We want our own survey drone: a battery multirotor with a stabilised stills camera, for our crews who map quarries and photograph roofs and facades. We'd build about 50 a year for our depots and repair them ourselves. It carries the camera we already own: full-frame, 127 mm wide body, 35 mm lens with a 60 mm barrel, 0.75 kg together, ordinary 1/4-20 tripod socket. Some crews fit another lens of that barrel size, so they must be able to rebalance it without new parts. It has to look from level to straight down and to either side. From 30 degrees below the horizon downwards, no part of the aircraft may show in the picture. The operator needs a live view.

One dead motor must not cost us the camera; getting down safely is enough. I want 16 minutes of hover with a fifth of the charge left, on 22.2 V six-cell packs, because that's what our chargers take. Keep take-off mass under 9 kg. Ready to fly, it has to fit our 1.2 m square landing mat. Packed, it goes in a van bay 450 mm wide, 500 mm high and 1 m long, and one person should get it there without tools. Landings are rough, so allow three times its weight on the legs. Crews must be able to cut all the drives by hand at the aircraft and by radio. We only fly in dry weather, though quarries are dusty.

Aim for 6,000 euros a piece in parts and shop time, without the camera. At 50 a year I don't want money sunk in tooling that we can avoid.

## Design

**What the brief fixes**

The mass budget is 6.9 kg, but the pieces as sized add up to 7.9 kg, so I work all loads at 7.9 kg (77.5 N). A landing at three times the weight puts 116 N on each of two legs. At full power the rotors lift about 2.2 times the weight, or 43 N an arm.

**Surviving a dead motor on a 1.2 m mat**

| Layout | Sized for the mat | Result |
|---|---|---|
| Four single rotors | up to 600 mm propellers | most disc area, but a dead motor leaves a corner with no lift |
| Eight rotors in a flat ring | 350 mm propellers on a 918 mm circle, 0.77 m² | survives, but needs eight folding arms and locks |
| Eight rotors in four coaxial pairs | 432 mm propellers, 0.59 m² | survives with four arms; about a fifth of the lift is lost in the pairs |

I take the pairs. The flat ring would hover more cheaply, but four more arms cost money and packing room. The rotors stand 566 mm apart, so the tips span 566 + 432 = 998 mm.

A rotor hovers at an estimated 0.25 N m and 4,000 rpm. If its partner stops, it needs about 2 × 0.25 = 0.50 N m, against a 0.55 N m peak. That is meant for landing, not for carrying on; how long the motor bears it, above its 0.30 N m rating, must still be worked out.

**Sixteen minutes**

Shaft power is 8 × 0.25 N m × 419 rad/s = 838 W, or about 1,030 W from the battery. Sixteen minutes from four fifths of the charge needs 1,030 × 16/60 / 0.8 = 343 Wh. A 16 Ah pack at 22.2 V holds 355 Wh. It weighs 1.95 kg and sits aft, against the gimbal at the nose.

**Arms that fold without tools**

Open, the pods measure 621 mm across, so the arms must fold. The front pair swings 80° aft and the rear pair 45°. Each knuckle turns on an 8 mm post between two plates 36 mm apart. A thumb screw runs in an arc slot in the bottom plate, and its cone seats at either end, which takes out the play.

The tube is 28 mm carbon with a 1 mm wall. At the sleeve's mouth, 43 N × 202 mm / 553 mm³ gives 16 MPa. Its 26 mm bore also carries the motor leads. Blades swing on their hubs, so they fold by hand.

**A cheap frame that stays stiff**

Carbon plate would be stiffer. Phenolic laminate costs less, routs cleanly and doesn't conduct beside soldered power leads. It is also softer, so milled aluminium rails join the two 2 mm plates into a beam from the rear knuckles to past the front pivots. The cost aim decides this.

**Legs out of the picture**

Fixed legs would stand in every sideways oblique. These swing up 52° between limit switches, which lifts the skids' centres to 197 mm, above the lens. From 30° down, the top of the 35 mm lens's frame is already 30 − 19 = 11° below the horizon, so they are out of view. At the hard stop the feet reach 223 mm, about 15 mm under the lower blades.

An M4 lead screw drives each leg through two links. With the leg down, the links stand 4° off square to the screw. A hard landing gives 116 N × 120 mm = 13.9 N m, or 1.17 kN in the links at their 11.9 mm lever. The housing's slots take nearly all of it, and the screw about a thirteenth, 87 N. A tie joins the two housings so that the legs' moments cancel.

**Holding the camera still**

Geared servos have backlash that shows in the picture, so each axis is a direct drive. All three drives are the same unit but for their stop pins. Every axis passes through the centre of mass of what it turns. Slots trim the joints by ±5 mm and the camera by ±8 mm for another lens.

The gimbal hangs on four silicone bulbs of 6 N/mm. With 1.7 kg on 24 N/mm it bounces at 19 Hz, well below the rotors' 67 Hz.

| Axis | Needed | Available |
|---|---|---|
| Rotor | 0.25 N m hover, 0.50 with its partner out | 0.30 rated, 0.55 peak |
| Leg screw | 0.15 kg of leg at 0.2 m: about 0.012 N m | 0.03 N m |
| Tilt, roll | up to 1.2 kg, 5 mm off balance: 0.06 N m | 0.22 N m |
| Pan | 0.005 kg m² to 300°/s in 0.2 s: 0.13 N m | 0.22 N m |

Each gimbal shaft runs in two 6801 bearings and each rotor in two 685s. In both, a spacer between the inner rings keeps the clamping force off the balls.

**Materials and processes at 50 a year**

| Pieces | Material | Process, and what it asks |
|---|---|---|
| Plates, tray, damper plate | phenolic laminate | routed; flat, rounded inside corners |
| Rails, knuckles, gimbal arms, box, retract housings, boom saddle | aluminium 6061 | milled; pockets open to the cutter |
| Leg levers, links | aluminium 7075 | milled |
| Stop boom | aluminium 6061 tube, 12 × 1.5 mm | cut, one end tapped for the button |
| Pivot posts, motor shafts | stainless 303 | turned, bearing surfaces ground |
| Motor and gimbal housings | aluminium 6061 | turned, then milled |
| Pods, skid tees | PA12 | powder printed; no tool, clearance at fits |
| Canopy | ABS, 1.5 mm | thermoformed over one tool, trimmed, painted |
| Blades | PA6-GF30 | injection moulded, paired by weight |
| Skid feet | EPDM | moulded |

Only the canopy, blades and feet need moulds. Whether the blades' moulds pay at 400 a year of each hand isn't shown: price them against bought blades. One pod half serves as both top and bottom.

**Bought parts**

The main ones are the motor stators and magnets, bearings, carbon tubes, gear motors, dampers, battery, speed controllers, radios and flight controller.

**Power and leads**

The battery feeds a plug at the tail, a solid-state switch, a distribution board and eight speed controllers. A stop button behind the tail and the receiver's kill channel both open the switch. Under the tail the button would lie only 79 mm in plan from each rear rotor's disc. It therefore stands at the end of a 12 mm aluminium tube, 51 mm behind the discs' rear edge and 173 mm from either disc, and crews reach for it from behind. Its leads run inside the tube, with their joints sleeved. Packed, the boom ends short of the folded rear blades. The heavy circuit lies on the bottom plate, where it is soldered while the frame is open.

Gimbal supply, bus and video run through the hollow shafts. Pins stop each axis before the leads wind up. A converter and transmitter send the live view.

**Building and repairing it**

Rails, legs and gimbal go on the bottom plate first, then the electronics and arms, then the top plate, battery and canopy. Camera and propellers follow, and the battery plug goes in last. The stop's boom goes on with the electronics, its button and leads already in it. The gimbal comes off from below by four bolts with the frame closed. Each pod's upper half lifts off as a lid, and each motor has its own plug.

**Check against the brief**

| Target | Verdict |
|---|---|
| Camera, 0.75 kg, 1/4-20 | the screw fits, and a 62.5 mm ring takes the 60 mm barrel if the lens axis is 38 mm above the socket; to be measured on the buyer's camera |
| Rebalance for another lens | the camera's slot trims 0.75 kg × 8 mm = 6 kg mm; whether that is enough depends on the other lenses' weights and lengths, to be asked of the crews; at its aft end the last of the up-tilt and roll is lost |
| Level to straight down, either side | met: 30° up to 120° down, pan ±150° |
| Clear picture from 30° down | met in level flight with legs raised; steep tail-down flight to be tested |
| Live view | met by layout; range to be tested |
| Land with a motor out | 0.50 of 0.55 N m; to be tested |
| 16 minutes | 16.5 worked, little reserve: 0.2 kg more uses it up; to be weighed with all leads and tested, with a larger pack if it falls short |
| 22.2 V packs | met |
| Under 9 kg | met: 7.9 kg as sized |
| 1.2 m mat | met: 998 mm wide, 1,049 mm long with the stop's boom |
| Van bay | met: about 395 wide, 448 high, 830 long, front blades turned fore and aft, rear blades folded back |
| Packed without tools | met: four thumb screws free the arms, and the blades swing by hand |
| Three times weight on the legs | skid tube 58 N × 168 mm / 88 mm³ = 111 MPa, leg socket screws about 120 MPa in shear; to be tested |
| Cut-off by hand and radio | met: by radio, and by hand from behind the aircraft, with the button 51 mm behind the discs' rear edge; the boom's shake in flight to be tested; used in flight, either drops the aircraft |
| Dry, dusty sites | open motors cool well, but only bearing shields keep dust out; life to be tested |
| 6,000 euros | not costed, so parts and shop time must be priced before release; phenolic plates, printed pods and repeated drives serve it |

Three weak spots stay open. Full power draws about 169 A for seconds through a 150 A fuse; its time curve must show that it holds, or the pack needs a larger one. One battery and one flight controller have no backup: if either fails the aircraft falls, so crews must keep people out from under it and off the ground ahead, where it would land if it failed on the move. The buyer has yet to say whether a second flight controller must go in and the pack be split in two; a second 1.95 kg pack would take it past 9 kg. The canopy's crown stands 13 mm above the satellite antenna and hides a little low sky; a mast 28 mm longer would clear it, at 463 mm overall.

design.py (build123d, millimetres) builds the pieces and their assembly, and ends with product, the parts list, where each made piece names the folder of its shop programs. Its other words: bodies: what moves as one, the first standing still; joins: how the copies of a body hold; joints: a tree, each at 0 in the pose drawn; stops: copies that meet at the end of a range; loops: pins that close a linkage; couples: gears, screws, belts and cables; followers: pushed along until they touch; cables: drawn only; order: each copy with the way it comes from, and how far; show: about six seconds of the product at work; yearly: how many are made in a year; spec: the ratings, loads, sizes and flows of such a product; drives: what moves each axis; tools: tool points with their payload; balances: it walks, flies, swims or balances. Part 1 of 4:

FILE: design.py
"""Coaxial eight-rotor survey drone with folding arms, retracting legs and a three-axis camera gimbal."""

import math
from collections import defaultdict
from functools import cache

from build123d import *


# On the diameter: what a bearing's seat, a sintered bush and a dowel's hole are tight, and the room that epoxy has round a tube.
SEAT_FIT, BUSH_FIT, DOWEL_FIT, BOND_GAP = 0.007, 0.03, 0.02, 0.2
JOURNAL_PLAY = 0.01  # shafts slide into their ball bearings
BOTTOM, TOP = (Align.CENTER, Align.CENTER, Align.MIN), (Align.CENTER, Align.CENTER, Align.MAX)
PITCH = {2: 0.4, 2.5: 0.45, 3: 0.5, 4: 0.7, 6: 1}
CLEAR = {2: 2.4, 3: 3.4, 4: 4.5, 6: 6.6}


def polar(r, degrees, about=(0, 0)):
    return about[0] + r * math.cos(math.radians(degrees)), about[1] + r * math.sin(math.radians(degrees))


def both_sides(points):
    return [(side * x, *rest) for x, *rest in points for side in (1, -1)]


ROTOR_XY, ARM_Z, ARM_LENGTH = 283, 295, 240
FRONT_SWEEP, REAR_SWEEP, FRONT_FOLD, REAR_FOLD = 18, 43, 80, 45
# Each arm: its rotor's corner, the way it points, and its fold.
ARMS = {"front right": ((1, -1), -FRONT_SWEEP, FRONT_FOLD), "rear right": ((1, 1), REAR_SWEEP, REAR_FOLD),
        "rear left": ((-1, 1), 180 - REAR_SWEEP, -REAR_FOLD), "front left": ((-1, -1), 180 + FRONT_SWEEP, -FRONT_FOLD)}
PIVOTS = [polar(-ARM_LENGTH, heading, (sx * ROTOR_XY, sy * ROTOR_XY)) for (sx, sy), heading, _ in ARMS.values()]
PLATE_T, PLATE_GAP = 2, 36
BOTTOM_Z, TOP_Z = ARM_Z - PLATE_GAP / 2 - PLATE_T, ARM_Z + PLATE_GAP / 2
FLOOR_Z, DECK_Z = BOTTOM_Z + PLATE_T, TOP_Z + PLATE_T
# Right half of the plates' outline: (x, y, corner radius)
PLATE_WAIST = [(77, -140, 40), (77, 25, 30), (119, 80, 15), (125, 122, 10), (110, 137, 10), (62, 140, 25), (42, 170, 30), (42, 248, 10)]
TOP_NOSE, BOTTOM_NOSE = [(48, -247, 12), (72, -226, 15), (72, -170, 40)], [(48, -247, 12), (80, -238, 14), (90, -212, 30), (86, -186, 14), (72, -170, 20)]
TAIL_Y = PLATE_WAIST[-1][1]
TRAY_POSTS = [(0, 88), *both_sides([(30, 140), (30, 236)])]
# Rails join the plates into a beam: the side rails start at the rear arms' knuckles and take the legs' outer bolts,
# and the nose rails run on from them past the front pivots
RAIL_X, RAIL_T, RAIL_CHORD, RAIL_POST, RAIL_SCREW_YS, RAIL_IDLE_Y = 72, 6, 2.5, 7, (-130, -90, 8, 82), 40
NOSE_RAIL_AT, NOSE_RAIL_SPLAY, NOSE_RAIL_PITCH = (16, -226), 27, 33.5
NOSE_RAIL_POSTS = [k * NOSE_RAIL_PITCH for k in range(4)]
NOSE_RAIL_SCREWS = [*NOSE_RAIL_POSTS[:2], NOSE_RAIL_POSTS[3]]  # the third post stands over the gimbal box's wall
RAIL_HOLES = both_sides([(RAIL_X, y) for y in RAIL_SCREW_YS] + [polar(s, 90 - NOSE_RAIL_SPLAY, NOSE_RAIL_AT) for s in NOSE_RAIL_SCREWS])
SPACER_D, THREAD_DEPTH = 7, 8
PIVOT_HOLE, BROACHED_HOLE, LEAD_GROMMET, WHIP_GROMMET = 4.1, 4.2, (6, 10, 14), (2.2, 5, 8)  # grommets: bore, neck, outside
BOTTOM_WINDOWS = [(0, 112, 44, 24), *both_sides([(55, -40, 16, 13)])]  # (x, y, width, length)
TOP_WINDOWS = [(0, 190, 44, 76), (0, 114, 70, 30), *both_sides([(48, -45, 20, 50), (38, 50, 36, 40)]), (0, -8, 50, 26), (0, -127, 34, 20)]
WINDOW_R = 6

# Battery and avionics
BATTERY, BATTERY_Y, BATTERY_VOLTS, MOTOR_AMPS = (76, 190, 65), 168, 22.2, 20
TRAY_RISE, PAD_T, STRAP_YS, STRAP_W, STRAP_T = 6, 3, (112, 210), 20, 1.2
TRAY_Z = DECK_Z + TRAY_RISE
BATTERY_Z = TRAY_Z + PLATE_T + PAD_T
TRAY_WINDOWS = [(0, -35, 40, 34), (0, 38, 44, 70)]
ESC, ESC_XS, ESC_YS = (25, 52, 9), (-42, -14, 14, 42), (-108, 50)
MOTOR_LEAD_D, CLIP_Z, LIGHT_CLIP_X, LIGHT_CLIP_YS, RETRACT_CLIP = 3.6, 5, 47, (-100, 16), (62, -64)
POWER_BOARD, POWER_BOARD_Y, POWER_BOARD_RISE = (104, 80, 2), -30, 8
POWER_BOARD_HOLES = [(x, y) for x in (-47, 47) for y in (-27, 27)]
POWER_PAD_Y, POWER_PAD_X, BATTERY_PAD_X, BATTERY_PAD_Y = 35, 4, 6.5, 18
POWER_PLUGS = {"front right": (47, -8), "rear right": (47, 8), "rear left": (-47, 8), "front left": (-47, -8), "controller": (18, -22), "gimbal": (0, -22), "retracts": (-14, -22), "video": (35, -22)}
# The battery's socket faces aft under the canopy's rim, and the stop button's leads pass the bottom plate at STOP_Y.
SOCKET_BODY, SOCKET_CONTACT_X, SOCKET_EAR, SOCKET_SCREWS, PLUG_GRIP = (32, 24, 16), 8, 4, both_sides([(20, 0)]), 14
SOCKET_Y = TAIL_Y - SOCKET_BODY[1] / 2
POWER_SWITCH, POWER_SWITCH_Y, STOP_Y, STOP_BUSH, STOP_BUSH_H, GIMBAL_AMPS = (40, 56, 14), 152, 201, 10, 9, 6
# A boom holds the stop button behind the rear rotors' discs. Its saddle's sizes count from the leads' hole.
BOOM_D, BOOM_BORE, BOOM_END, BOOM_THREAD, BOOM_DROP = 12, 9, 539, 10, 11
BOOM_Z = BOTTOM_Z - BOOM_DROP
SADDLE, SADDLE_BOSS, SADDLE_END, SADDLE_SCREWS = (36, 50, 4), (16, 22, 19), 31, both_sides([(14, -14), (14, 14)])
BOOM_LENGTH = BOOM_END - STOP_Y - SADDLE_END + SADDLE_BOSS[1]
CONTROLLER, CONTROLLER_Y = (50, 82, 16), -70
RADIO, RECEIVER, RETRACT_DRIVER = (28, 50, 12), (24, 44, 12), (24, 36, 8)
RADIO_AT, RECEIVER_AT, RETRACT_DRIVER_AT, SWITCH_AT, WHIP_AT = (-43, -135), (45, -135), (0, -160), (61, -8), (2, 17)
AERIAL_AT, AERIAL_LEAN, AERIAL_LENGTH = (82, 58), 12, 72

# Arm root: x runs out along the arm from the pivot.
TUBE_D, TUBE_WALL, TUBE_START, TUBE_END, PEG_D = 28, 1, -9, ARM_LENGTH - 27, 4
KNUCKLE, KNUCKLE_TAIL, KNUCKLE_NOSE, SLEEVE_D, SLEEVE_END = 35, -38, 12, 31, 38
KNUCKLE_WINDOW, KNUCKLE_WINDOW_X = (17, 25), -15.5
TAIL_W, TAIL_ROOT_X, LUG_TOP, LUG_END, LUG_W, LEAD_BORE = 14, -19, -6, 28, 37, 24
PIVOT_D, PIVOT_PLAY, FOLD_WASHER_D, FOLD_WASHER_T = 8, 0.05, 22, 0.4
# A thumb screw under the bottom plate clamps each arm. It runs in an arc slot, and its cone draws into a seat at either end
REAR_LOCK, FRONT_LOCK, LOCK_D, LOCK_SEAT, LOCK_HEAD, LOCK_LENGTH, LOCK_TURNS = (-31, 0), (22, 14.5), 4, 7.1, (15, 4), 9, 3
RED_WASHER = (11, 2.5)

# Motor pod: the origin is on the rotor axis, level with the arm.
POD_D, POD_H, POD_WALL, POD_CEILING, POD_SEAT = 55, 24, 2.5, 19, 23
POD_SLEEVE_D, POD_SLEEVE_X, PEG_X, CLAMP_GAP = 32, -62, -52, 0.4
PRINT_PLAY, PEG_PLAY = 0.5, 0.4
POD_BOLTS, POD_BOLT_SEAT, POD_BOSS_D, LUG_H, SLEEVE_BOSS_H = [(32, 0), (PEG_X, 18.5), (PEG_X, -18.5)], 3.5, 10, 6.5, 8.5
SLEEVE_NUT = (4, 7)  # barrel and head
LENS, LENS_R, LENS_TAB, LENS_BACK_R = (40, 23), 9, (22, 28), 23.4
LIGHT_BOARD, LIGHT_AT, LIGHT_POST_D, LIGHT_POST_Z, LIGHT_HOLE_X = (18, 22, 1), (4, 15, -3.5), 5, 8, 6
MOTOR_PLUG, MOTOR_PLUG_AT, PLUG_WAY = (20, 13, 5), (-40, 0, 4.6), (16, 7)
LEAD_X = -17
VENT_R, POD_VENT_D = 19, 5  # air for the motors comes through the arm and the pod's ceiling

# Rotor motor, an outrunner with a 43 x 10 stator
MOTOR_D, MOTOR_RIM_D, MOTOR_SPIGOT_D, MOTOR_BOLT_CIRCLE = 50, 52, 48, 25
BASE_TOP, STATOR_Z, STATOR_H, STATOR_D, STATOR_BORE, STATOR_SLOTS = 25.5, 27, 10, 43, 15, 18
STATOR_TOP = STATOR_Z + STATOR_H
MOTOR_BEARING, SHAFT_D = (5, 11, 5, 6.9), 5  # 685: bore, outside, width, inner ring
RING_Z, RING_BORE, MAGNET_BORE, MAGNET_Z, MAGNETS = 26, 47.6, 43.6, (26.5, 35.7), 24
BELL_TOP, BELL_SPIGOT_Z, BELL_RECESS, BELL_HUB = 42, 35.8, (44, 38.6), (18, 37.3)
BELL_VENTS, BELL_VENT_R, BELL_VENT = 6, 15.5, (8, 22)  # count, radius, width and arc
BASE_VENT_D, BASE_LEAD_D, BASE_HUB_D, BASE_BOSS_D, BEARING_Z = 6, 7, 13, 6, 21.5
SCREW_WASHER, SHAFT_SHORT = (9, 0.8), 0.3  # the shaft ends short of its lower bearing, so that the end screw clamps the inner rings
MOTOR_SCREWS = [polar(MOTOR_BOLT_CIRCLE / 2, 45 + 90 * k) for k in range(4)]

# Propeller, 17 x 5.5 inch. The seat has the usual 4 pilot and two M3 screws 12 apart.
PILOT_D, HUB_SCREW_X, BLADE_PIVOT_X = 4, 6, 19
HUB, HUB_BLOCK, ROOT_T, ROOT_D, CAP_T = (52, 16, 3.5), 20, 3.5, 16, 2
BLADE_POST_D, BLADE_SHIM, BLADE_PLAY, BLADE_SWING = 6, (14, 0.25), 0.2, 96
HUB_H = HUB[2] + ROOT_T + 2 * BLADE_SHIM[1] + BLADE_PLAY
BLADE_Z = BELL_TOP + (HUB[2] + HUB_H) / 2
# Blade stations: radius, chord, pitch angle, thickness, thickness at the edges, leading edge ahead, leading edge up.
BLADE = [(27, ROOT_D, 0, ROOT_T, ROOT_T, 8, 0), (35, 17, 4, 3.4, 2.6, 8.5, 0.4), (46, 25, 14, 3.3, 1.4, 11, 2), (60, 36, 18, 3.2, 0.9, 14.5, 3.4),
         (78, 41, 17, 3.1, 0.8, 16, 3.8), (100, 39, 14, 2.9, 0.8, 15.5, 3.4), (125, 34, 11, 2.6, 0.8, 14, 2.7), (150, 29, 9, 2.2, 0.8, 12.5, 2.1),
         (172, 24, 8, 1.9, 0.8, 10.5, 1.7), (190, 20, 7, 1.6, 0.8, 8.5, 1.3), (203, 16, 6, 1.4, 0.8, 6, 1), (211, 12, 6, 1.2, 0.8, 3.5, 0.7), (216, 6, 6, 1, 0.8, 0, 0.3)]
# Upper and lower blade angles, and the sense of the upper rotor seen from above.
ROTORS = {"front right": (54, -52, -1), "rear right": (100, 58, 1), "rear left": (30, 113, -1), "front left": (-38, 20, 1)}

# Landing gear: the origin is on the leg's pivot, x outboard. The stroke ends just under the lower rotors.
LEG_X, LEG_Y, LEG_Z, LEG_SPLAY, LEG_STROKE = 53, -40, 247, 27, 55
FOOT_D, FOOT_LENGTH, FOOT_Y, SKID_D, LEG_D, THIN_WALL = 25, 22, 190, 12, 18, 1
LEG_LENGTH = (LEG_Z - FOOT_D / 2) / math.cos(math.radians(LEG_SPLAY))
SKID_LENGTH = 2 * FOOT_Y + FOOT_LENGTH
RETRACT_W, RETRACT_NOSE_W, RETRACT_TOP, RETRACT_END = 26, 18, BOTTOM_Z - LEG_Z, 62
RETRACT_BODY_X = (-21, 23)
RETRACT_SIDE = [(-21, -7, 1.5), (8, -7, 6), (14, 7, 3.5), (RETRACT_END, 7, 1), (RETRACT_END, 22, 1), (23, 22, 3.5), (23, RETRACT_TOP, 0), (-21, RETRACT_TOP, 0)]
RETRACT_VENTS, RETRACT_VENT_D = [(-15, 0), (-15, 13)], 3
RETRACT_BOLT_YS, INNER_BOLT_X, OUTER_BOLT_X, INNER_SEAT_Z, OUTER_SEAT_Z = (-9.5, 9.5), -15, RAIL_X - LEG_X, RETRACT_SIDE[0][1], RETRACT_SIDE[3][1]
TIE_T, TIE_EDGE = 1.5, 5
LEVER_ROOM_X, LEVER_ROOM_W, LEVER_W, LEVER_PIN_D, LEVER_BUSH_D = (-18, 21), 12.3, 12, 5, 8
SCREW_Z, LEAD_D, NUT_D, NUT_LENGTH, SLIDE_PLAY, PIN_PLAY = 15, 4, 7, 25, 0.1, 0.05
BUSH_X, TROUGH_X, GEARMOTOR_X, GEARMOTOR, COUPLING_X, CLAMP_X = 25, 28, 38, (24, 12, 10), 32.5, 54
LEVER_BOSS_D, LEVER_HUB_D = 16, 12
TANG, TANG_T, TANG_SCREWS = 40, 6, (25, 35)  # measured down the leg
# Two links join the nut to the lever's crank. With the leg down they stand 4 degrees off square to the screw:
# the nut presses on its slots, and the screw takes a thirteenth of the links' load
CRANK_R, CRANK_ANGLE, CRANK_PIN_D, LINK_LENGTH, LINK_T, LINK_WAIST, LINK_EYES = 13, -20, 4, 19.5, 3, 7, (9, 10.5)
CRANK_AT = polar(CRANK_R, CRANK_ANGLE)
NUT_X, NUT_UP_X = (x - math.sqrt(LINK_LENGTH ** 2 - (SCREW_Z - z) ** 2) for x, z in (CRANK_AT, polar(CRANK_R, CRANK_ANGLE + LEG_STROKE)))
# A link's eye trips a limit switch a run-out before either end of the slots; its plunger stands so far beyond the nut
LIMIT_SWITCH, LIMIT_Z, LIMIT_HOLES, PLUNGER_X, PLUNGER, RUN_OUT, TRIP_AHEAD = (12.8, 5.3, 6.5), 20.6, both_sides([(3.25, 3.9)]), 2.8, (1.6, 2.9, 1.8), 0.6, 2.8
LIMIT_XS = NUT_X + TRIP_AHEAD - PLUNGER_X, NUT_UP_X + RUN_OUT - TRIP_AHEAD + PLUNGER_X
RETRACT_TURN = (NUT_X - NUT_UP_X - RUN_OUT) / PITCH[LEAD_D] * 360  # of the screw, from switch to switch
SOCKET_D, SOCKET_TIP_D, SOCKET_START, SOCKET_CONE, SOCKET_FLOOR, SOCKET_END, SOCKET_PIN, SOCKET_PIN_D = 24, 15, 20, 44, 47, 94, 88, 3
SOCKET_FLATS = 22
TEE_D, TEE_H, TEE_FLOOR, TEE_BOLT_Z, TEE_SLEEVE, TEE_WEB_BOLT, TEE_WEB_T = 23, 33, 9, 26, (17, 44), (15, 11.5), 4.5
PLUG_D, PLUG_H, PLUG_STEM, SKID_PEG_D = 15, 6, 12, 3

# Gimbal. Sizes count from the pan axis
PAN_Y, PAN_ANGLE, PAN_Z = -172, 5, 228
# Each axis passes through the centre of mass of all that it turns. Slots trim each joint, and the camera, so far either way for another lens.
TILT_X, TILT_Y, TILT_Z, TRIM, CAMERA_TRIM = 53, -18.5, 109, 5, 8
ROLL_Y, CAMERA_Y, LENS_X = TILT_Y + 68, TILT_Y + 9.5, TILT_X - 69
BOX, BOX_Z, BOX_WALL, BOX_CHAMFER, BOX_BOSS_D = (88, 98), 246, 2, 5, 10
DAMPERS = [(x, y) for x in (-35, 35) for y in (-35, 35)]
BOX_SCREWS, BOX_SCREW_SINK = both_sides([(6, -42), (38.5, 10)]), 3
BOX_GROMMET = (11, 14, 18)  # passes the pan drive's plug
BOX_LAMP_XS, BOX_LAMP_Z, BOX_LAMP_D = (-18, -6, 6, 18), 20, 2
GIMBAL_BOARD, GIMBAL_BOARD_HOLES, GIMBAL_BOARD_Z = 52, [(x, y) for x in (-22.5, 22.5) for y in (-22.5, 22.5)], 8
# The gimbal stands on four hollow silicone bulbs of 6 N/mm: it sinks 0.7 and bounces at 19 Hz, under a third of the rotors' speed.
DAMPER_PLATE_T, DAMPER_D, DAMPER_NECK, DAMPER_BORE, DAMPER_LIP = 2.5, 14, 10, 5, 3
DAMPER_BULB, DAMPER_WALL, DAMPER_SHOULDER, DAMPER_FLOAT = (15, 6), 1.5, 1, 1.2  # the float is the air round the neck's pin and over the lip
DAMPER_FOOT = DAMPER_SHOULDER + DAMPER_BULB[1] + DAMPER_WALL
DAMPER_CAP, DAMPER_POST_D = (13, 2.5), 13
DRUM_D, NECK_D, FLANGE_T, DRUM_START, NECK_END, DRUM_END, DRIVE_LENGTH = 48, 44, 5, 5.5, 10, 39.5, 42
GIMBAL_BEARING, MOTOR_ROOM_Z, TORQUE_MOTOR = (12, 21, 5, 14.9), 17.5, (38, 24, 12)  # 6801; stator outside, bore and length
ROTOR_END, RING_NUT_END, HOLLOW_END, HOLLOW_D, SPIGOT = 29, 32, 34, 8, (12, 1.5)
PAD_R, PAD_SCREW_Z, PAD_SCREW_Y, PAD_LEAD_Z, PAD_END = 22.5, 14.5, 5.5, 35, 28
PLUG_SLOT, GIMBAL_PLUG, GIMBAL_PLUG_R = (12, 4.2), (10, 3.4), (13.5, 30)  # the plug reaches through the drum's flat to its driver, from and to these radii
LINER, ARM_LINER = (6.5, 8, 10.5, 0.8), (11, 13)  # the shaft liner's bore and length, its flange's diameter and thickness; the pan arm's, bore and outside
# Pins in the flange meet the ends of a groove in the drum just past each range, so that no hand winds up the leads.
STOP_R, STOP_GROOVE, STOP_ARC, STOP_PIN = 18, (4, 3), (30, 330), (3, 8)
STOP_ANGLES = {"pan": [90], "roll": [200, 340], "tilt": [150, 300]}
GIMBAL_RANGES = {"pan": [-150 - PAN_ANGLE, 150 - PAN_ANGLE], "roll": [-40, 40], "tilt": [-30, 120]}
FLANGE_SCREWS = [(x, y) for x in (-12, 12) for y in (-6.5, 6.5)]
COVER_SCREWS, COVER_INSIDE = [polar(21.2, 60 + 120 * k) for k in range(3)], 38.5
DRIVER_SCREWS = [(0, -14), (0, 14)]
ARM_W, FOOT_T, ROLL_FOOT_T, GROOVE_W, GROOVE_DEPTH = 22, 5, 9, 5.8, 5.4
PAN_FOOT_Z, ROLL_FOOT_Z, PAN_BEAM_Y, PAN_BEAM_Z = PAN_Z - NECK_END, TILT_Z + PAD_R, (ROLL_Y - 7, ROLL_Y + 3.5), (200, 207.5)
PAN_LEAD_Z = PAN_Z - PAD_LEAD_Z - 3
PAN_ARM = [(PAD_R, PAN_FOOT_Z, 0), (PAD_R, PAN_BEAM_Z[0], 0), (PAN_BEAM_Y[0], PAN_BEAM_Z[0], 3.2), (PAN_BEAM_Y[0], ROLL_FOOT_Z + 3, 2), (ROLL_Y + 3, ROLL_FOOT_Z + 3, 3.2), (ROLL_Y + 6, ROLL_FOOT_Z, 0),
           (ROLL_Y + PAD_END, ROLL_FOOT_Z, 0), (ROLL_Y + PAD_END, ROLL_FOOT_Z + ROLL_FOOT_T, 2), (PAN_BEAM_Y[1], ROLL_FOOT_Z + ROLL_FOOT_T, 3.1), (PAN_BEAM_Y[1], PAN_BEAM_Z[1], 8),
           (PAD_R + FOOT_T, PAN_BEAM_Z[1], 3.1), (PAD_R + FOOT_T, PAN_FOOT_Z, 1.5)]
ROLL_ARM_T, ROLL_ARM_X, ROLL_TAIL_X, TILT_FOOT_Y = 10, TILT_X + 21, -23, TILT_Y + PAD_R
LONG_SCREW_Y, FLANGE_SCREW_SINK, SPIGOT_ROOM = TILT_FOOT_Y + 14.5, 4, SPIGOT[1] + LINER[3] + 0.5
ROLL_ARM = [(ROLL_TAIL_X, ROLL_Y, 2), (ROLL_TAIL_X, ROLL_Y - ROLL_ARM_T, 2), (TILT_X + NECK_END, ROLL_Y - ROLL_ARM_T, 13), (TILT_X + NECK_END, TILT_FOOT_Y, 0), (TILT_X + PAD_END, TILT_FOOT_Y, 0),
            (TILT_X + PAD_END, TILT_FOOT_Y + FOOT_T, 2), (ROLL_ARM_X, TILT_FOOT_Y + FOOT_T, 4), (ROLL_ARM_X, ROLL_Y, 24)]
CAMERA_Z, CAMERA_FRONT, CAMERA_SIDE, LENS_AXIS_H, LENS_D = 73, -17, 53.5, 38, 60
BAYONET = (43.5, 46, 1.5)
CRADLE_X, CRADLE_Y, CRADLE_TOP, CRADLE_WALL = TILT_X - 15, (TILT_Y - 17.5, TILT_Y + 27), 141, 4
CRADLE_ROOM_Y, CRADLE_ROOM_Z = TILT_Y - 11, (81, 138)
CRADLE_BASE_X, CRADLE_BASE_T, BRACKET_T, BRACKET_BORE = LENS_X - 35, 4, 2, 62.5
CAMERA_SCREW_SINK, CAMERA_SCREW_SEAT = 1.5, 14
CRADLE_SCREWS, BRACKET_SCREWS = [(TILT_X - 9, TILT_Y + y) for y in (-6, 18)], [(TILT_X - 9.5, z) for z in (88, 130)]
SENSOR, CONVERTER, CONVERTER_Z, TRANSMITTER = (12, 16, 4), (36, 16, 5), 33, (20, 44, 12)

# Mast
MAST_Y, MAST_D, MAST_FOOT, MAST_SEAT, COLLAR_Z, DISH_Z = -191, 6, (16, 10, 20), 11, 398, 420
ANTENNA, ANTENNA_LEAD_Y, ANTENNA_LEAD_D, DISH_COLLAR_R, DISH_NECK_R = (40, 15), 12, 7, 4.4, 2.8

# Canopy: half sections from the tool's base up to the crown, fanned like a pram hood from nose to tail.
CANOPY_WALL, CANOPY_BASE_Z, CANOPY_RIM_Z, CANOPY_SIDE_Z, ARCH_Y = 1.5, 250, 266, 322, -238
CANOPY_NET = [
    [(95, -205, 250), (95, -223, 250), (94, -240, 250), (91, -252, 250), (77, -253, 250), (63, -252, 250), (56, -264, 250), (43, -265, 250), (18, -266, 250)],
    [(95, -202, 250), (94, -219, 262), (92, -238, 272), (89, -250, 278), (76, -251, 280), (62, -250, 281), (54, -262, 283), (42, -263, 283), (18, -264, 284)],
    [(95, -199, 250), (93, -216, 274), (91, -236, 294), (88, -248, 309), (76, -249, 312), (61, -248, 312), (52, -260, 315), (41, -261, 316), (18, -262, 316)],
    [(95, -196, 250), (93, -210, 282), (91, -227, 308), (87, -238, 321), (75, -241, 323), (61, -241, 323), (52, -253, 325), (41, -254, 326), (18, -255, 326)],
    [(95, -190, 250), (93, -197, 286), (90, -204, 314), (84, -210, 327), (72, -212, 334), (60, -213, 341), (51, -213, 346), (39, -213, 349), (18, -213, 350)],
    [(96, -160, 250), (93, -160, 295), (90, -160, 326), (84, -160, 341), (73, -160, 354), (64, -160, 369), (54, -160, 376), (40, -160, 378), (18, -160, 379)],
    [(96, -100, 250), (92, -100, 305), (89, -100, 340), (82, -100, 357), (69, -100, 374), (61, -100, 397), (52, -100, 407), (38, -100, 410), (17, -100, 411)],
    [(96, -35, 250), (92, -35, 310), (89, -35, 346), (80, -35, 364), (66, -35, 388), (57, -35, 421), (48, -35, 434), (35, -35, 437), (16, -35, 439)],
    [(101, 15, 250), (97, 15, 310), (94, 15, 346), (81, 15, 365), (64, 15, 393), (55, 15, 430), (46, 15, 443), (34, 15, 446), (16, 15, 448)],
    [(116, 70, 250), (111, 70, 312), (108, 70, 345), (85, 70, 362), (64, 70, 392), (54, 70, 430), (46, 70, 443), (34, 70, 446), (16, 70, 448)],
    [(134, 108, 250), (129, 108, 315), (126, 108, 346), (90, 108, 356), (63, 108, 386), (54, 108, 425), (46, 108, 438), (34, 108, 441), (16, 108, 443)],
    [(132, 141, 250), (127, 139, 315), (124, 138, 346), (88, 138, 355), (61, 138, 383), (53, 138, 420), (46, 138, 432), (34, 138, 435), (16, 138, 437)],
    [(89, 167, 250), (84, 164, 312), (80, 163, 343), (69, 163, 356), (58, 163, 382), (52, 163, 414), (45, 163, 426), (34, 163, 429), (16, 163, 431)],
    [(67, 217, 250), (62, 217, 310), (59, 217, 342), (57, 217, 360), (54, 217, 382), (51, 217, 405), (44, 217, 415), (33, 217, 417), (16, 217, 419)],
    [(61, 251, 250), (56, 262, 305), (53, 269, 338), (52, 273, 358), (50, 276, 380), (48, 279, 398), (43, 281, 406), (32, 281, 407), (16, 281, 408)],
    [(61, 254, 250), (57, 269, 285), (54, 281, 305), (52, 288, 320), (49, 291, 327), (44, 293, 331), (37, 294, 333), (27, 295, 334), (13, 295, 335)],
    [(61, 257, 250), (60, 272, 250), (59, 285, 250), (57, 293, 250), (53, 297, 250), (47, 299, 250), (38, 300, 250), (28, 301, 250), (13, 301, 250)]]
# The trim line seen from the side: (y, z, corner radius). It arches over the front arm and opens a vent ahead of the ear.
CANOPY_TRIM = [(-300, 245, 0), (-300, CANOPY_RIM_Z, 0), (ARCH_Y, CANOPY_RIM_Z, 0), (ARCH_Y, 330, 30), (-88, CANOPY_SIDE_Z, 3.5), (-130, 357, 3.5), (20, 354, 80), (80, 338, 40),
               (135, 338, 30), (175, CANOPY_SIDE_Z, 30), (320, CANOPY_SIDE_Z, 0), (320, 245, 0)]
PEDESTAL_Z, PEDESTAL_D, CANOPY_HOLE_D, GROMMET = 352, 17, 6, (9, 2)
MAST_OPENING, MAST_OPENING_Y = (45, 52), -187
CANOPY_NUT, POST_D, TOMMY_D, TOMMY_Z = (8, 7), 7, 2.6, 20
POST_Z = DECK_Z + RED_WASHER[1]
POST_H = PEDESTAL_Z - CANOPY_WALL - GROMMET[1] - POST_Z


# ---------------------------------------------------------------- sketches and features that many pieces use

def rounded_outline(corners):
    """A closed outline from (x, y, corner radius)."""
    with BuildSketch() as outline:
        with BuildLine():
            Polyline([c[:2] for c in corners], close=True)
        make_face()
        for x, y, r in corners:
            if r:
                fillet(outline.vertices().sort_by_distance((x, y, 0))[0], r)
    return outline.sketch


def half_section(profile):
    """The sketch of a turned piece, from (radius, z) corners."""
    with BuildSketch(Plane.XZ) as section:
        with BuildLine():
            Polyline(profile, close=True)
        make_face()
    return section.sketch


def bush_profile(bore, outside, z0, z1, edge=0.3):
    r, big = bore / 2, outside / 2
    return [(r, z0), (big - edge, z0), (big, z0 + edge), (big, z1 - edge), (big - edge, z1), (r, z1)] if edge else [(r, z0), (big, z0), (big, z1), (r, z1)]


def blind_thread(d, mouth, way, depth):
    """Profile corners of a blind tapped hole on the axis, from the floor of its pilot out to its mouth."""
    pilot, floor = (d - PITCH[d]) / 2, mouth + way * (depth + 3 * PITCH[d])
    return [(0, floor), (pilot, floor), (pilot, mouth + way * depth), (d / 2, mouth + way * depth), (d / 2, mouth)]


def drill(d, depth):
    """A hole downward from each of the current locations."""
    Cylinder(d / 2, depth, align=TOP, mode=Mode.SUBTRACT)


def tap(d, depth):
    """A blind tapped hole, drilled three pitches deeper than its thread."""
    drill(d, depth)
    drill(d - PITCH[d], depth + 3 * PITCH[d])


def countersink(d):
    """The seat of an ISO 10642 head."""
    Cone(d / 2, 1.12 * d, 0.62 * d, align=TOP, mode=Mode.SUBTRACT)


def facing(origin, normal):
    return Plane(origin, z_dir=normal).location


def arc_slot(centre, radius, start, end, width):
    with BuildSketch() as slot:
        SlotArc(Edge.make_three_point_arc(*(polar(radius, a, centre) for a in (start, (start + end) / 2, end))), width)
    return slot.sketch


# ---------------------------------------------------------------- frame

def plate_outline(nose, windows):
    half = nose + PLATE_WAIST
    blank = rounded_outline(half + [(-x, y, r) for x, y, r in half[::-1]])
    with BuildSketch() as plate:
        add(blank)
        for x, y, width, length in windows:
            with Locations((x, y)):
                RectangleRounded(width, length, WINDOW_R, mode=Mode.SUBTRACT)
        with Locations(*PIVOTS):
            Circle(PIVOT_HOLE / 2, mode=Mode.SUBTRACT)
        with Locations(WHIP_AT):
            Circle(WHIP_GROMMET[1] / 2, mode=Mode.SUBTRACT)
        with Locations(*TRAY_POSTS, *RAIL_HOLES):
            Circle(CLEAR[3] / 2, mode=Mode.SUBTRACT)
    return plate.sketch


INNER_HOLES, OUTER_HOLES = (both_sides([(LEG_X + x, LEG_Y + y) for y in RETRACT_BOLT_YS]) for x in (INNER_BOLT_X, OUTER_BOLT_X))
BOX_HOLES = [(x, PAN_Y + y) for x, y in BOX_SCREWS]
BOARD_HOLES = [(x, POWER_BOARD_Y + y) for x, y in POWER_BOARD_HOLES]
GIMBAL_LEAD_AT = (0, PAN_Y - 12)
SOCKET_HOLES = [(x, SOCKET_Y + y) for x, y in SOCKET_SCREWS]
BOOM_HOLES = [(x, STOP_Y + y) for x, y in SADDLE_SCREWS]
# Each lock screw's place on its arm, and its arc about the pivot: radius, and the angles for flight and for stowing.
LOCKS = {name: REAR_LOCK if end > 0 else (FRONT_LOCK[0], -side * FRONT_LOCK[1]) for name, ((side, end), _, _) in ARMS.items()}
LOCK_ARCS = [(pivot, math.hypot(x, y), *(heading + math.degrees(math.atan2(y, x)) + turn for turn in (0, fold))) for pivot, (x, y), (_, heading, fold) in zip(PIVOTS, LOCKS.values(), ARMS.values())]
LOCK_SEATS = [polar(radius, angle, pivot) for pivot, radius, *angles in LOCK_ARCS for angle in angles]


def make_bottom_plate():
    """The arc slots take the arms' lock screws, and end the folds."""
    slots = [arc_slot(*arc, CLEAR[LOCK_D]) for arc in LOCK_ARCS]
    outline = plate_outline(BOTTOM_NOSE, BOTTOM_WINDOWS)
    with BuildPart() as plate:
        with BuildSketch():
            add(outline)
            add(slots, mode=Mode.SUBTRACT)
            with Locations(*OUTER_HOLES, *BOARD_HOLES, *SOCKET_HOLES):
                Circle(CLEAR[3] / 2, mode=Mode.SUBTRACT)
            with Locations(*INNER_HOLES, *BOX_HOLES, *BOOM_HOLES):
                Circle(BROACHED_HOLE / 2, mode=Mode.SUBTRACT)
            with Locations(*both_sides([AERIAL_AT])):
                Circle(CLEAR[6] / 2, mode=Mode.SUBTRACT)
            with Locations(GIMBAL_LEAD_AT, (0, STOP_Y)):
                Circle(LEAD_GROMMET[1] / 2, mode=Mode.SUBTRACT)
        extrude(amount=PLATE_T)
        with Locations(*LOCK_SEATS):
            Cone(LOCK_SEAT / 2, LOCK_D / 2, (LOCK_SEAT - LOCK_D) / 2, align=BOTTOM, mode=Mode.SUBTRACT)
    return plate.part


def make_top_plate():
    outline = plate_outline(TOP_NOSE, TOP_WINDOWS)
    with BuildPart() as plate:
        with BuildSketch():
            add(outline)
            with Locations((0, MAST_Y)):
                Circle(CLEAR[4] / 2, mode=Mode.SUBTRACT)
            with Locations(SWITCH_AT):
                Circle(3.6, mode=Mode.SUBTRACT)
        extrude(amount=PLATE_T)
    return plate.part


RAIL_LEG_YS = [LEG_Y + y for y in RETRACT_BOLT_YS]


def rail(posts, upper_screws, lower_screws):
    """Posts between two chords, along y."""
    with BuildPart() as frame:
        with BuildSketch(Plane.YZ):
            with Locations(((posts[0] + posts[-1]) / 2, PLATE_GAP / 2)):
                Rectangle(posts[-1] - posts[0] + RAIL_POST, PLATE_GAP)
            for start, end in zip(posts, posts[1:]):
                with Locations(((start + end) / 2, PLATE_GAP / 2)):
                    RectangleRounded(end - start - RAIL_POST, PLATE_GAP - 2 * RAIL_CHORD, 4, mode=Mode.SUBTRACT)
        extrude(amount=RAIL_T / 2, both=True)
        with Locations(*[(0, y, PLATE_GAP) for y in upper_screws], *[facing((0, y, 0), (0, 0, -1)) for y in lower_screws]):
            tap(3, THREAD_DEPTH)
    return frame.part


def make_side_rail():
    return rail(sorted([*RAIL_SCREW_YS, *RAIL_LEG_YS, RAIL_IDLE_Y]), RAIL_SCREW_YS, [*RAIL_SCREW_YS, *RAIL_LEG_YS])


def make_nose_rail():
    return rail(NOSE_RAIL_POSTS, NOSE_RAIL_SCREWS, NOSE_RAIL_SCREWS)


def tray_outline():
    with BuildSketch() as tray:
        RectangleRounded(BATTERY[0], BATTERY[1], 6)
        for x, y, width, length in TRAY_WINDOWS:
            with Locations((x, y)):
                RectangleRounded(width, length, WINDOW_R, mode=Mode.SUBTRACT)
    return tray.sketch


def make_battery_tray():
    with BuildPart() as tray:
        extrude(tray_outline(), PLATE_T)
        with Locations(*[(x, y - BATTERY_Y, PLATE_T) for x, y in TRAY_POSTS]):
            drill(CLEAR[3], PLATE_T)
            countersink(3)
    return tray.part


def make_battery_pad():
    with BuildPart() as pad:
        extrude(tray_outline(), PAD_T)
        with Locations(*[(x, y - BATTERY_Y) for x, y in TRAY_POSTS]):
            Hole(SPACER_D / 2)
    return pad.part


def make_controller_pad():
    with BuildPart() as pad:
        with BuildSketch():
            RectangleRounded(CONTROLLER[0] - 2, CONTROLLER[1] - 2, 4)
            RectangleRounded(CONTROLLER[0] - 26, CONTROLLER[1] - 26, 4, mode=Mode.SUBTRACT)
        extrude(amount=PAD_T)
    return pad.part


def post_profile(d, thread):
    r = d / 2
    return [*blind_thread(thread, 0, 1, THREAD_DEPTH), (r - 0.4, 0), (r, 0.4), (r, PLATE_GAP - 0.4), (r - 0.4, PLATE_GAP), *blind_thread(thread, PLATE_GAP, -1, THREAD_DEPTH)[::-1]]


SPACER_PROFILE, PIVOT_PROFILE = post_profile(SPACER_D, 3), post_profile(PIVOT_D - PIVOT_PLAY, 4)
RED_WASHER_PROFILE = [(2.15, 0), (RED_WASHER[0] / 2, 0), (RED_WASHER[0] / 2, 1.3), (4.3, RED_WASHER[1]), (2.15, RED_WASHER[1])]


def make_frame_spacer():
    with BuildPart() as spacer:
        revolve(half_section(SPACER_PROFILE), Axis.Z)
    return spacer.part


def make_pivot_post():
    with BuildPart() as post:
        revolve(half_section(PIVOT_PROFILE), Axis.Z)
    return post.part


def make_red_washer():
    with BuildPart() as washer:
        revolve(half_section(RED_WASHER_PROFILE), Axis.Z)
    return washer.part


BOOM_PROFILE = [(BOOM_BORE / 2, BOOM_THREAD), (STOP_BUSH / 2, BOOM_THREAD), (STOP_BUSH / 2, 0), (BOOM_D / 2 - 0.3, 0), (BOOM_D / 2, 0.3), (BOOM_D / 2, BOOM_LENGTH - 0.3),
                (BOOM_D / 2 - 0.3, BOOM_LENGTH), (BOOM_BORE / 2 + 0.5, BOOM_LENGTH), (BOOM_BORE / 2, BOOM_LENGTH - 0.5)]


def make_stop_boom():
    """From tube. The stop button screws into its end, and the button's leads run inside."""
    with BuildPart() as boom:
        revolve(half_section(BOOM_PROFILE), Axis.Z)
    return boom.part


def make_boom_saddle():
    """Holds the boom under the tail. Its slot leaves room for the leads' grommet."""
    width, length, thick = SADDLE
    with BuildPart() as saddle:
        with BuildSketch():
            with Locations((0, SADDLE_END - length / 2)):
                RectangleRounded(width, length, 4)
            with Locations((0, -length / 2)):
                SlotCenterToCenter(length, SADDLE_BOSS[0], rotation=90, mode=Mode.SUBTRACT)
            with Locations(*SADDLE_SCREWS):
                Circle(CLEAR[3] / 2, mode=Mode.SUBTRACT)
        extrude(amount=-thick)
        with Locations((0, SADDLE_END, 0)):
            Box(*SADDLE_BOSS, align=(Align.CENTER, Align.MAX, Align.MAX))
        with Locations(facing((0, SADDLE_END, -BOOM_DROP), (0, 1, 0))):
            drill(BOOM_D + BOND_GAP, SADDLE_BOSS[1])
    return saddle.part


def make_power_board():
    with BuildPart() as board:
        with BuildSketch():
            RectangleRounded(*POWER_BOARD[:2], 4)
            with Locations(*POWER_BOARD_HOLES):
                Circle(1.6, mode=Mode.SUBTRACT)
        extrude(amount=POWER_BOARD[2])
    return board.part


# ---------------------------------------------------------------- canopy and mast

def eased(points):
    """Points on the cubic B-spline that a row of corners guides, four to a span."""
    net, out = [2 * points[0] - points[1], *points, 2 * points[-1] - points[-2]], []
    for a, b, c, d in zip(net, net[1:], net[2:], net[3:]):
        out += [((1 - t) ** 3 * a + (3 * t ** 3 - 6 * t * t + 4) * b + (1 + 3 * t + 3 * t * t - 3 * t ** 3) * c + t ** 3 * d) / 6 for t in (0, 0.25, 0.5, 0.75)]
    return out + [points[-1]]


def canopy_skin(wall):
    """The outer face through the net's sections, or the face that lies a wall's thickness inside it."""
    rows = [eased([Vector(p) for p in half] + [Vector(-x, y, z) for x, y, z in half[::-1]]) for half in CANOPY_NET]
    grid = list(zip(*(eased(column) for column in zip(*rows))))
    last_row, last_column = len(grid) - 1, len(grid[0]) - 1

    def inside(i, k):
        along, across = grid[min(i + 1, last_row)][k] - grid[max(i - 1, 0)][k], grid[i][min(k + 1, last_column)] - grid[i][max(k - 1, 0)]
        out = Vector(grid[i][k].X, 0, 0) if k in (0, last_column) else along.cross(across)
        if i in (0, last_row):
            out = Vector(out.X, out.Y, 0)
        return grid[i][k] - out.normalized() * wall

    return Face.make_surface_from_array_of_points([[inside(i, k) for k in range(last_column + 1)] for i in range(last_row + 1)], tol=0.1, min_deg=3, max_deg=3)


def pedestal(wall):
    r = PEDESTAL_D / 2 - wall
    side = rounded_outline([(0, 0, 0), (0, -18, 0), (r + 4, -18, 0), (r, 0, 3 - wall)])
    with BuildPart() as cone:
        revolve(Plane.XZ * side, Axis.Z)
    return cone.part


@cache
def canopy_body(wall):
    """All that lies under the canopy's outer or inner face, with the four pedestals of its posts."""
    skin, cone = canopy_skin(wall), pedestal(wall)
    with BuildPart() as body:
        add(Solid(Shell([skin, Face(skin.outer_wire())])).fix())
        with Locations(*[(x, y, PEDESTAL_Z - wall) for x, y in PIVOTS]):
            add(cone)
    return body.part


def make_canopy():
    outer, inner, trim = canopy_body(0), canopy_body(CANOPY_WALL), rounded_outline(CANOPY_TRIM)
    with BuildPart() as canopy:
        add(outer)
        extrude(Plane.YZ * trim, 150, both=True, mode=Mode.SUBTRACT)
        add(inner, mode=Mode.SUBTRACT)
        with BuildSketch(Plane.XY.offset(CANOPY_SIDE_Z)):
            with Locations((0, MAST_OPENING_Y)):
                SlotOverall(MAST_OPENING[1], MAST_OPENING[0], rotation=90)
            with Locations(*PIVOTS):
                Circle(CANOPY_HOLE_D / 2)
        extrude(amount=80, mode=Mode.SUBTRACT)
    return canopy.part


POST_STUD, POST_PIN, POST_TIP = 10.5, 2 * GROMMET[1] + CANOPY_WALL, 6.5
CANOPY_POST_PROFILE = [(0, -POST_STUD), (1.5, -POST_STUD), (2, 0.5 - POST_STUD), (2, 0), (POST_D / 2 - 0.3, 0), (POST_D / 2, 0.3), (POST_D / 2, POST_H - 0.3), (POST_D / 2 - 0.3, POST_H),
                       (1.5, POST_H), (1.5, POST_H + POST_PIN + POST_TIP - 0.4), (1.1, POST_H + POST_PIN + POST_TIP), (0, POST_H + POST_PIN + POST_TIP)]
CANOPY_NUT_PROFILE = bush_profile(3, CANOPY_NUT[0], 0, CANOPY_NUT[1], 0.5)
MAST_THREAD = 7.2
MAST_FOOT_PROFILE = [*blind_thread(4, 0, 1, MAST_THREAD), (MAST_FOOT[0] / 2, 0), (MAST_FOOT[0] / 2, 2), (MAST_FOOT[1] / 2, 5), (MAST_FOOT[1] / 2, MAST_FOOT[2] - 0.5), (MAST_FOOT[1] / 2 - 0.5, MAST_FOOT[2]),
                     (MAST_D / 2 + 0.35, MAST_FOOT[2]), (MAST_D / 2 + 0.05, MAST_FOOT[2] - 0.3), (MAST_D / 2 + 0.05, MAST_SEAT), (0, MAST_SEAT)]
DISH_H, COLLAR_H, COLLAR_SEAT = DISH_Z - COLLAR_Z, 10, 8
MAST_LENGTH = COLLAR_Z + COLLAR_SEAT - DECK_Z - MAST_SEAT
DISH_PROFILE = [(0, COLLAR_SEAT), (MAST_D / 2 + 0.05, COLLAR_SEAT), (MAST_D / 2 + 0.05, 0), (DISH_COLLAR_R - 0.3, 0), (DISH_COLLAR_R, 0.3), (DISH_COLLAR_R, COLLAR_H),
                (DISH_NECK_R, COLLAR_H + DISH_COLLAR_R - DISH_NECK_R), (DISH_NECK_R, DISH_H - 5), (DISH_NECK_R + 3, DISH_H - 2),
                (ANTENNA[0] / 2 - 0.5, DISH_H - 2), (ANTENNA[0] / 2, DISH_H - 1.5), (ANTENNA[0] / 2, DISH_H), (0, DISH_H)]


def make_canopy_post():
    """Its stud clamps the top plate to the pivot post."""
    with BuildPart() as post:
        revolve(half_section(CANOPY_POST_PROFILE), Axis.Z)
        with Locations(facing((0, 0, TOMMY_Z), (1, 0, 0))):  # for a 2.5 bar to tighten it by
            Hole(TOMMY_D / 2)
    return post.part


def make_canopy_nut():
    with BuildPart() as nut:
        revolve(half_section(CANOPY_NUT_PROFILE), Axis.Z)
    return nut.part


def make_mast_foot():
    with BuildPart() as foot:
        revolve(half_section(MAST_FOOT_PROFILE), Axis.Z)
    return foot.part


def make_mast():
    with BuildPart() as mast:
        Cylinder(MAST_D / 2, MAST_LENGTH, align=BOTTOM)
    return mast.part


def make_antenna_dish():
    with BuildPart() as dish:
        revolve(half_section(DISH_PROFILE), Axis.Z)
        with Locations((0, ANTENNA_LEAD_Y, DISH_H)):
            drill(ANTENNA_LEAD_D, 3)
    return dish.part


# ---------------------------------------------------------------- arm

LOCK_CONE, LOCK_THREAD_Z, LOCK_RELIEF, LOCK_TAP, HEAD_CLEAR = (LOCK_SEAT - LOCK_D) / 2, 2.7, (4.2, 1), 8.2, 0.2
LOCK_SCREW_PROFILE = [(0, -HEAD_CLEAR - LOCK_HEAD[1]), (LOCK_HEAD[0] / 2, -HEAD_CLEAR - LOCK_HEAD[1]), (LOCK_HEAD[0] / 2, -HEAD_CLEAR - 0.4), (LOCK_HEAD[0] / 2 - 0.4, -HEAD_CLEAR),
                      (LOCK_SEAT / 2 + HEAD_CLEAR, -HEAD_CLEAR), (LOCK_D / 2, LOCK_CONE), (LOCK_D / 2, LOCK_LENGTH - 0.5), (LOCK_D / 2 - 0.5, LOCK_LENGTH), (0, LOCK_LENGTH)]


def knuckle(back, lug_x, lug_side, locks):
    """Block and sleeve round the tube, and a lug that slides on the bottom plate and takes the lock screw."""
    lug = rounded_outline([(y, z, 0) for y, z in lug_side] + [(-y, z, 0) for y, z in lug_side[::-1]])
    with BuildPart() as body:
        with BuildSketch(Plane.YZ.offset(back)):
            RectangleRounded(KNUCKLE, KNUCKLE, 2)
        extrude(amount=KNUCKLE_NOSE - back)
        with BuildSketch(Plane.YZ):
            Circle(SLEEVE_D / 2)
        extrude(amount=SLEEVE_END)
        extrude(Plane.YZ.offset(lug_x[0]) * lug, lug_x[1] - lug_x[0], dir=(1, 0, 0))
        with Locations(facing((SLEEVE_END, 0, 0), (1, 0, 0))):
            drill(TUBE_D + BOND_GAP, SLEEVE_END - TUBE_START)
            Cone((TUBE_D + BOND_GAP) / 2, (TUBE_D + BOND_GAP) / 2 + 0.4, 0.4, align=TOP, mode=Mode.SUBTRACT)
        Hole(PIVOT_D / 2)
        with Locations(*[facing((x, y, -PLATE_GAP / 2), (0, 0, -1)) for x, y in locks]):
            drill(*LOCK_RELIEF)
            tap(LOCK_D, LOCK_TAP)
    return body.part


def make_knuckle():
    """For the rear arms: the leads leave by the side window."""
    body = knuckle(TAIL_ROOT_X, (KNUCKLE_TAIL, TAIL_ROOT_X), [(TAIL_W / 2, -PLATE_GAP / 2), (TAIL_W / 2, LUG_TOP)], [REAR_LOCK])
    with BuildPart() as rear:
        add(body)
        with BuildSketch(Plane.XZ):
            with Locations((KNUCKLE_WINDOW_X, 0)):
                RectangleRounded(*KNUCKLE_WINDOW, 5.5)
        extrude(amount=KNUCKLE, both=True, mode=Mode.SUBTRACT)
    return rear.part


def make_front_knuckle():
    """Its lock lies outboard, clear of the gimbal, with a hole for either side; the leads leave by the back."""
    lug_side = [(LUG_W / 2, -PLATE_GAP / 2), (LUG_W / 2, LUG_TOP), polar(SLEEVE_D / 2 - 0.1, 20)]
    body = knuckle(-KNUCKLE_NOSE, (KNUCKLE_NOSE, LUG_END), lug_side, [(FRONT_LOCK[0], side * FRONT_LOCK[1]) for side in (1, -1)])
    with BuildPart() as front:
        add(body)
        with Locations(facing((TUBE_START, 0, 0), (1, 0, 0))):
            drill(LEAD_BORE, KNUCKLE_NOSE)
    return front.part


def make_lock_screw():
    """Knurled; a nylon patch keeps its thread from turning by itself."""
    with BuildPart() as screw:
        revolve(half_section(LOCK_SCREW_PROFILE), Axis.Z)
    return screw.part


def make_arm_tube():
    """Carbon. The pivot post and the pod's pegs pass through holes in one plane, which keeps the rotors upright."""
    with BuildPart() as tube:
        with BuildSketch(Plane.YZ.offset(TUBE_START)):
            Circle(TUBE_D / 2)
            Circle(TUBE_D / 2 - TUBE_WALL, mode=Mode.SUBTRACT)
        extrude(amount=TUBE_END - TUBE_START)
        Hole(PIVOT_D / 2 + 0.1)
        with Locations((ARM_LENGTH + PEG_X, 0)):
            Hole((PEG_D + PEG_PLAY) / 2)
    return tube.part


def make_pod_half():
    """Two equal halves meet face to face. Tube, lenses and light boards are bonded in the lower one, and the upper one comes off as a lid."""
    boards = [(LIGHT_AT[0], side * (LIGHT_AT[1] + LIGHT_BOARD[2] / 2)) for side in (1, -1)]
    with BuildPart() as pod:
        Cylinder(POD_D / 2, 2 * POD_H)
        with BuildSketch(Plane.YZ):
            Circle(POD_SLEEVE_D / 2)
        extrude(amount=POD_SLEEVE_X)
        fillet([e for e in pod.edges() if e.geom_type not in (GeomType.LINE, GeomType.CIRCLE)], 5)
        with BuildSketch():
            with Locations((POD_BOLTS[0][0] - 4, 0)):
                SlotCenterToCenter(8, POD_BOSS_D)
        extrude(amount=LUG_H)
        with Locations(*POD_BOLTS[1:]):
            Cylinder(POD_BOSS_D / 2, SLEEVE_BOSS_H, align=BOTTOM)
        split(bisect_by=Plane.XY)
        Cylinder(POD_D / 2 - POD_WALL, 2 * POD_CEILING, mode=Mode.SUBTRACT)
        with BuildSketch(Plane.XZ):
            RectangleRounded(LENS[0] + PRINT_PLAY, LENS[1] + PRINT_PLAY, LENS_R)
        extrude(amount=POD_D, both=True, mode=Mode.SUBTRACT)
        with Locations(facing((POD_SLEEVE_X, 0, 0), (-1, 0, 0))):
            drill(TUBE_D + BOND_GAP, TUBE_END - ARM_LENGTH - POD_SLEEVE_X)
            drill(TUBE_D - 2 * TUBE_WALL - 1, -POD_SLEEVE_X - 18)
        with Locations((PEG_X, 0, TUBE_D / 2 - 2)):
            Cone(PEG_D / 2 - 0.4, PEG_D / 2, 0.5, align=BOTTOM)
            with Locations((0, 0, 0.5)):
                Cylinder(PEG_D / 2, 2, align=BOTTOM)
        with Locations((0, 0, POD_H)):
            drill(MOTOR_SPIGOT_D + PRINT_PLAY, POD_H - POD_SEAT)
            drill(BASE_HUB_D + 1, POD_H)
            with Locations(*MOTOR_SCREWS):
                drill(BASE_BOSS_D + PEG_PLAY, POD_H)
            with Locations(*[polar(VENT_R, a) for a in (-90, 0, 90)]):
                drill(POD_VENT_D, POD_H - POD_CEILING)
        with BuildSketch(Plane.XY.offset(POD_CEILING)):  # passes the motor's plug
            with Locations((LEAD_X, 0)):
                SlotOverall(*PLUG_WAY, rotation=90)
        extrude(amount=POD_H - POD_CEILING, mode=Mode.SUBTRACT)
        with Locations(*[(x + end * LIGHT_BOARD[0] / 2, y, LIGHT_POST_Z) for x, y in boards for end in (1, -1)]):
            Cylinder(LIGHT_POST_D / 2, POD_CEILING - LIGHT_POST_Z, align=BOTTOM)
        with Locations(*[(x, y, -LIGHT_AT[2]) for x, y in boards]):
            Box(LIGHT_BOARD[0] + PEG_PLAY, LIGHT_BOARD[2] + PEG_PLAY, LIGHT_BOARD[1], mode=Mode.SUBTRACT)
        with Locations(*POD_BOLTS):
            Hole((SLEEVE_NUT[0] + BOND_GAP) / 2)
        with Locations(*[(x, y, POD_BOLT_SEAT) for x, y in POD_BOLTS]):
            Cylinder((SLEEVE_NUT[1] + PEG_PLAY) / 2, SLEEVE_BOSS_H, align=BOTTOM, mode=Mode.SUBTRACT)
    return pod.part

def make_pod_lens():
    with BuildPart() as tabs:  # their chamfers lead the upper half on
        revolve(half_section(bush_profile(0, POD_D - 2 * POD_WALL - BOND_GAP, -LENS_TAB[1] / 2, LENS_TAB[1] / 2, 0.7)), Axis.Z)
        Box(LENS_TAB[0], POD_D, POD_D, align=(Align.CENTER, Align.MIN, Align.CENTER), mode=Mode.INTERSECT)
    with BuildPart() as lens:
        with BuildSketch(Plane.XZ):
            RectangleRounded(*LENS, LENS_R)
        extrude(amount=-POD_D)
        Cylinder(POD_D / 2, POD_D, mode=Mode.INTERSECT)
        add(tabs.part)
        Cylinder(LENS_BACK_R, POD_D, mode=Mode.SUBTRACT)
        with BuildSketch():
            Circle(POD_D / 2 - 1.5)
            Rectangle(LENS[0] - 10, POD_D, align=(Align.CENTER, Align.MIN), mode=Mode.INTERSECT)
        extrude(amount=LENS[1] / 2 - 3, both=True, mode=Mode.SUBTRACT)
    return lens.part


def make_light_board():
    with BuildPart() as board:
        with BuildSketch():
            RectangleRounded(*LIGHT_BOARD[:2], 0.5)
        extrude(amount=LIGHT_BOARD[2])
    return board.part


# ---------------------------------------------------------------- rotor motor and propeller

SEAT_R, BEARING_W = (MOTOR_BEARING[1] - SEAT_FIT) / 2, MOTOR_BEARING[2]
BASE_PROFILE = [(SEAT_R + 0.3, BEARING_Z), (BASE_HUB_D / 2, BEARING_Z), (BASE_HUB_D / 2, POD_SEAT), (MOTOR_SPIGOT_D / 2 - 0.4, POD_SEAT), (MOTOR_SPIGOT_D / 2, POD_SEAT + 0.4), (MOTOR_SPIGOT_D / 2, POD_H + 0.1),
                (MOTOR_RIM_D / 2, POD_H + 0.1), (MOTOR_RIM_D / 2, BASE_TOP - 0.4), (MOTOR_RIM_D / 2 - 0.4, BASE_TOP), (8.7, BASE_TOP), (8.7, STATOR_Z), (STATOR_BORE / 2 - 0.02, STATOR_Z),
                (STATOR_BORE / 2 - 0.02, STATOR_TOP - 0.4), (STATOR_BORE / 2 - 0.4, STATOR_TOP), (SEAT_R + 0.3, STATOR_TOP), (SEAT_R, STATOR_TOP - 0.3), (SEAT_R, STATOR_TOP - BEARING_W),
                (4.75, STATOR_TOP - BEARING_W), (4.75, BEARING_Z + BEARING_W), (SEAT_R, BEARING_Z + BEARING_W), (SEAT_R, BEARING_Z + 0.3)]
MOTOR_SPACER_PROFILE = bush_profile(SHAFT_D + 0.1, 6.8, BEARING_Z + BEARING_W, STATOR_TOP - BEARING_W, 0)
BASE_VENTS = [polar(VENT_R, a) for a in (-135, -90, -45, 0, 45, 90, 135)]
COLLAR_R = 3.5
BELL_PROFILE = [(SHAFT_D / 2, BELL_SPIGOT_Z), (RING_BORE / 2 - 0.3, BELL_SPIGOT_Z), (RING_BORE / 2 - 0.02, BELL_SPIGOT_Z + 0.3), (RING_BORE / 2 - 0.02, STATOR_TOP), (MOTOR_D / 2, STATOR_TOP), (MOTOR_D / 2, STATOR_TOP + 1),
                (MOTOR_D / 2 - 2, STATOR_TOP + 3), (11, BELL_TOP - 1), (10, BELL_TOP), (COLLAR_R + 0.1, BELL_TOP), (COLLAR_R + 0.1, BELL_TOP - 1), (SHAFT_D / 2, BELL_TOP - 1)]
FLUX_RING_PROFILE = bush_profile(RING_BORE, MOTOR_D, RING_Z, STATOR_TOP, 0)
SHAFT_THREAD, SHAFT_END, SHAFT_R = 5.5, BEARING_Z + SHAFT_SHORT, (SHAFT_D - JOURNAL_PLAY) / 2
SHAFT_PROFILE = [*blind_thread(2.5, SHAFT_END, 1, SHAFT_THREAD), (SHAFT_D / 2 - 0.3, SHAFT_END), (SHAFT_R, SHAFT_END + 0.3), (SHAFT_R, STATOR_TOP), (SHAFT_D / 2 + 0.015, STATOR_TOP + 0.3), (SHAFT_D / 2 + 0.015, BELL_TOP - 1),
                 (COLLAR_R, BELL_TOP - 1), (COLLAR_R, BELL_TOP - 0.1), (PILOT_D / 2 - 0.02, BELL_TOP - 0.1), (PILOT_D / 2 - 0.02, BELL_TOP + 3.6), (PILOT_D / 2 - 0.4, BELL_TOP + 4), (0, BELL_TOP + 4)]


def make_motor_base():
    """Four tapped bosses reach through the pod's ceiling, so that the screws tighten on metal and end 1.7 short of the coils."""
    with BuildPart() as base:
        revolve(half_section(BASE_PROFILE), Axis.Z)
        with Locations(*[(x, y, POD_CEILING) for x, y in MOTOR_SCREWS]):
            Cylinder(BASE_BOSS_D / 2, POD_SEAT - POD_CEILING, align=BOTTOM)
        with Locations(*MOTOR_SCREWS):
            Hole(3 / 2)
        with Locations(*BASE_VENTS):
            Hole(BASE_VENT_D / 2)
        with Locations((LEAD_X, 0)):
            Hole(BASE_LEAD_D / 2)
    return base.part


def make_motor_spacer():
    """As long as the land between the bearings' outer rings, so that the end screw's force passes by the balls."""
    with BuildPart() as spacer:
        revolve(half_section(MOTOR_SPACER_PROFILE), Axis.Z)
    return spacer.part
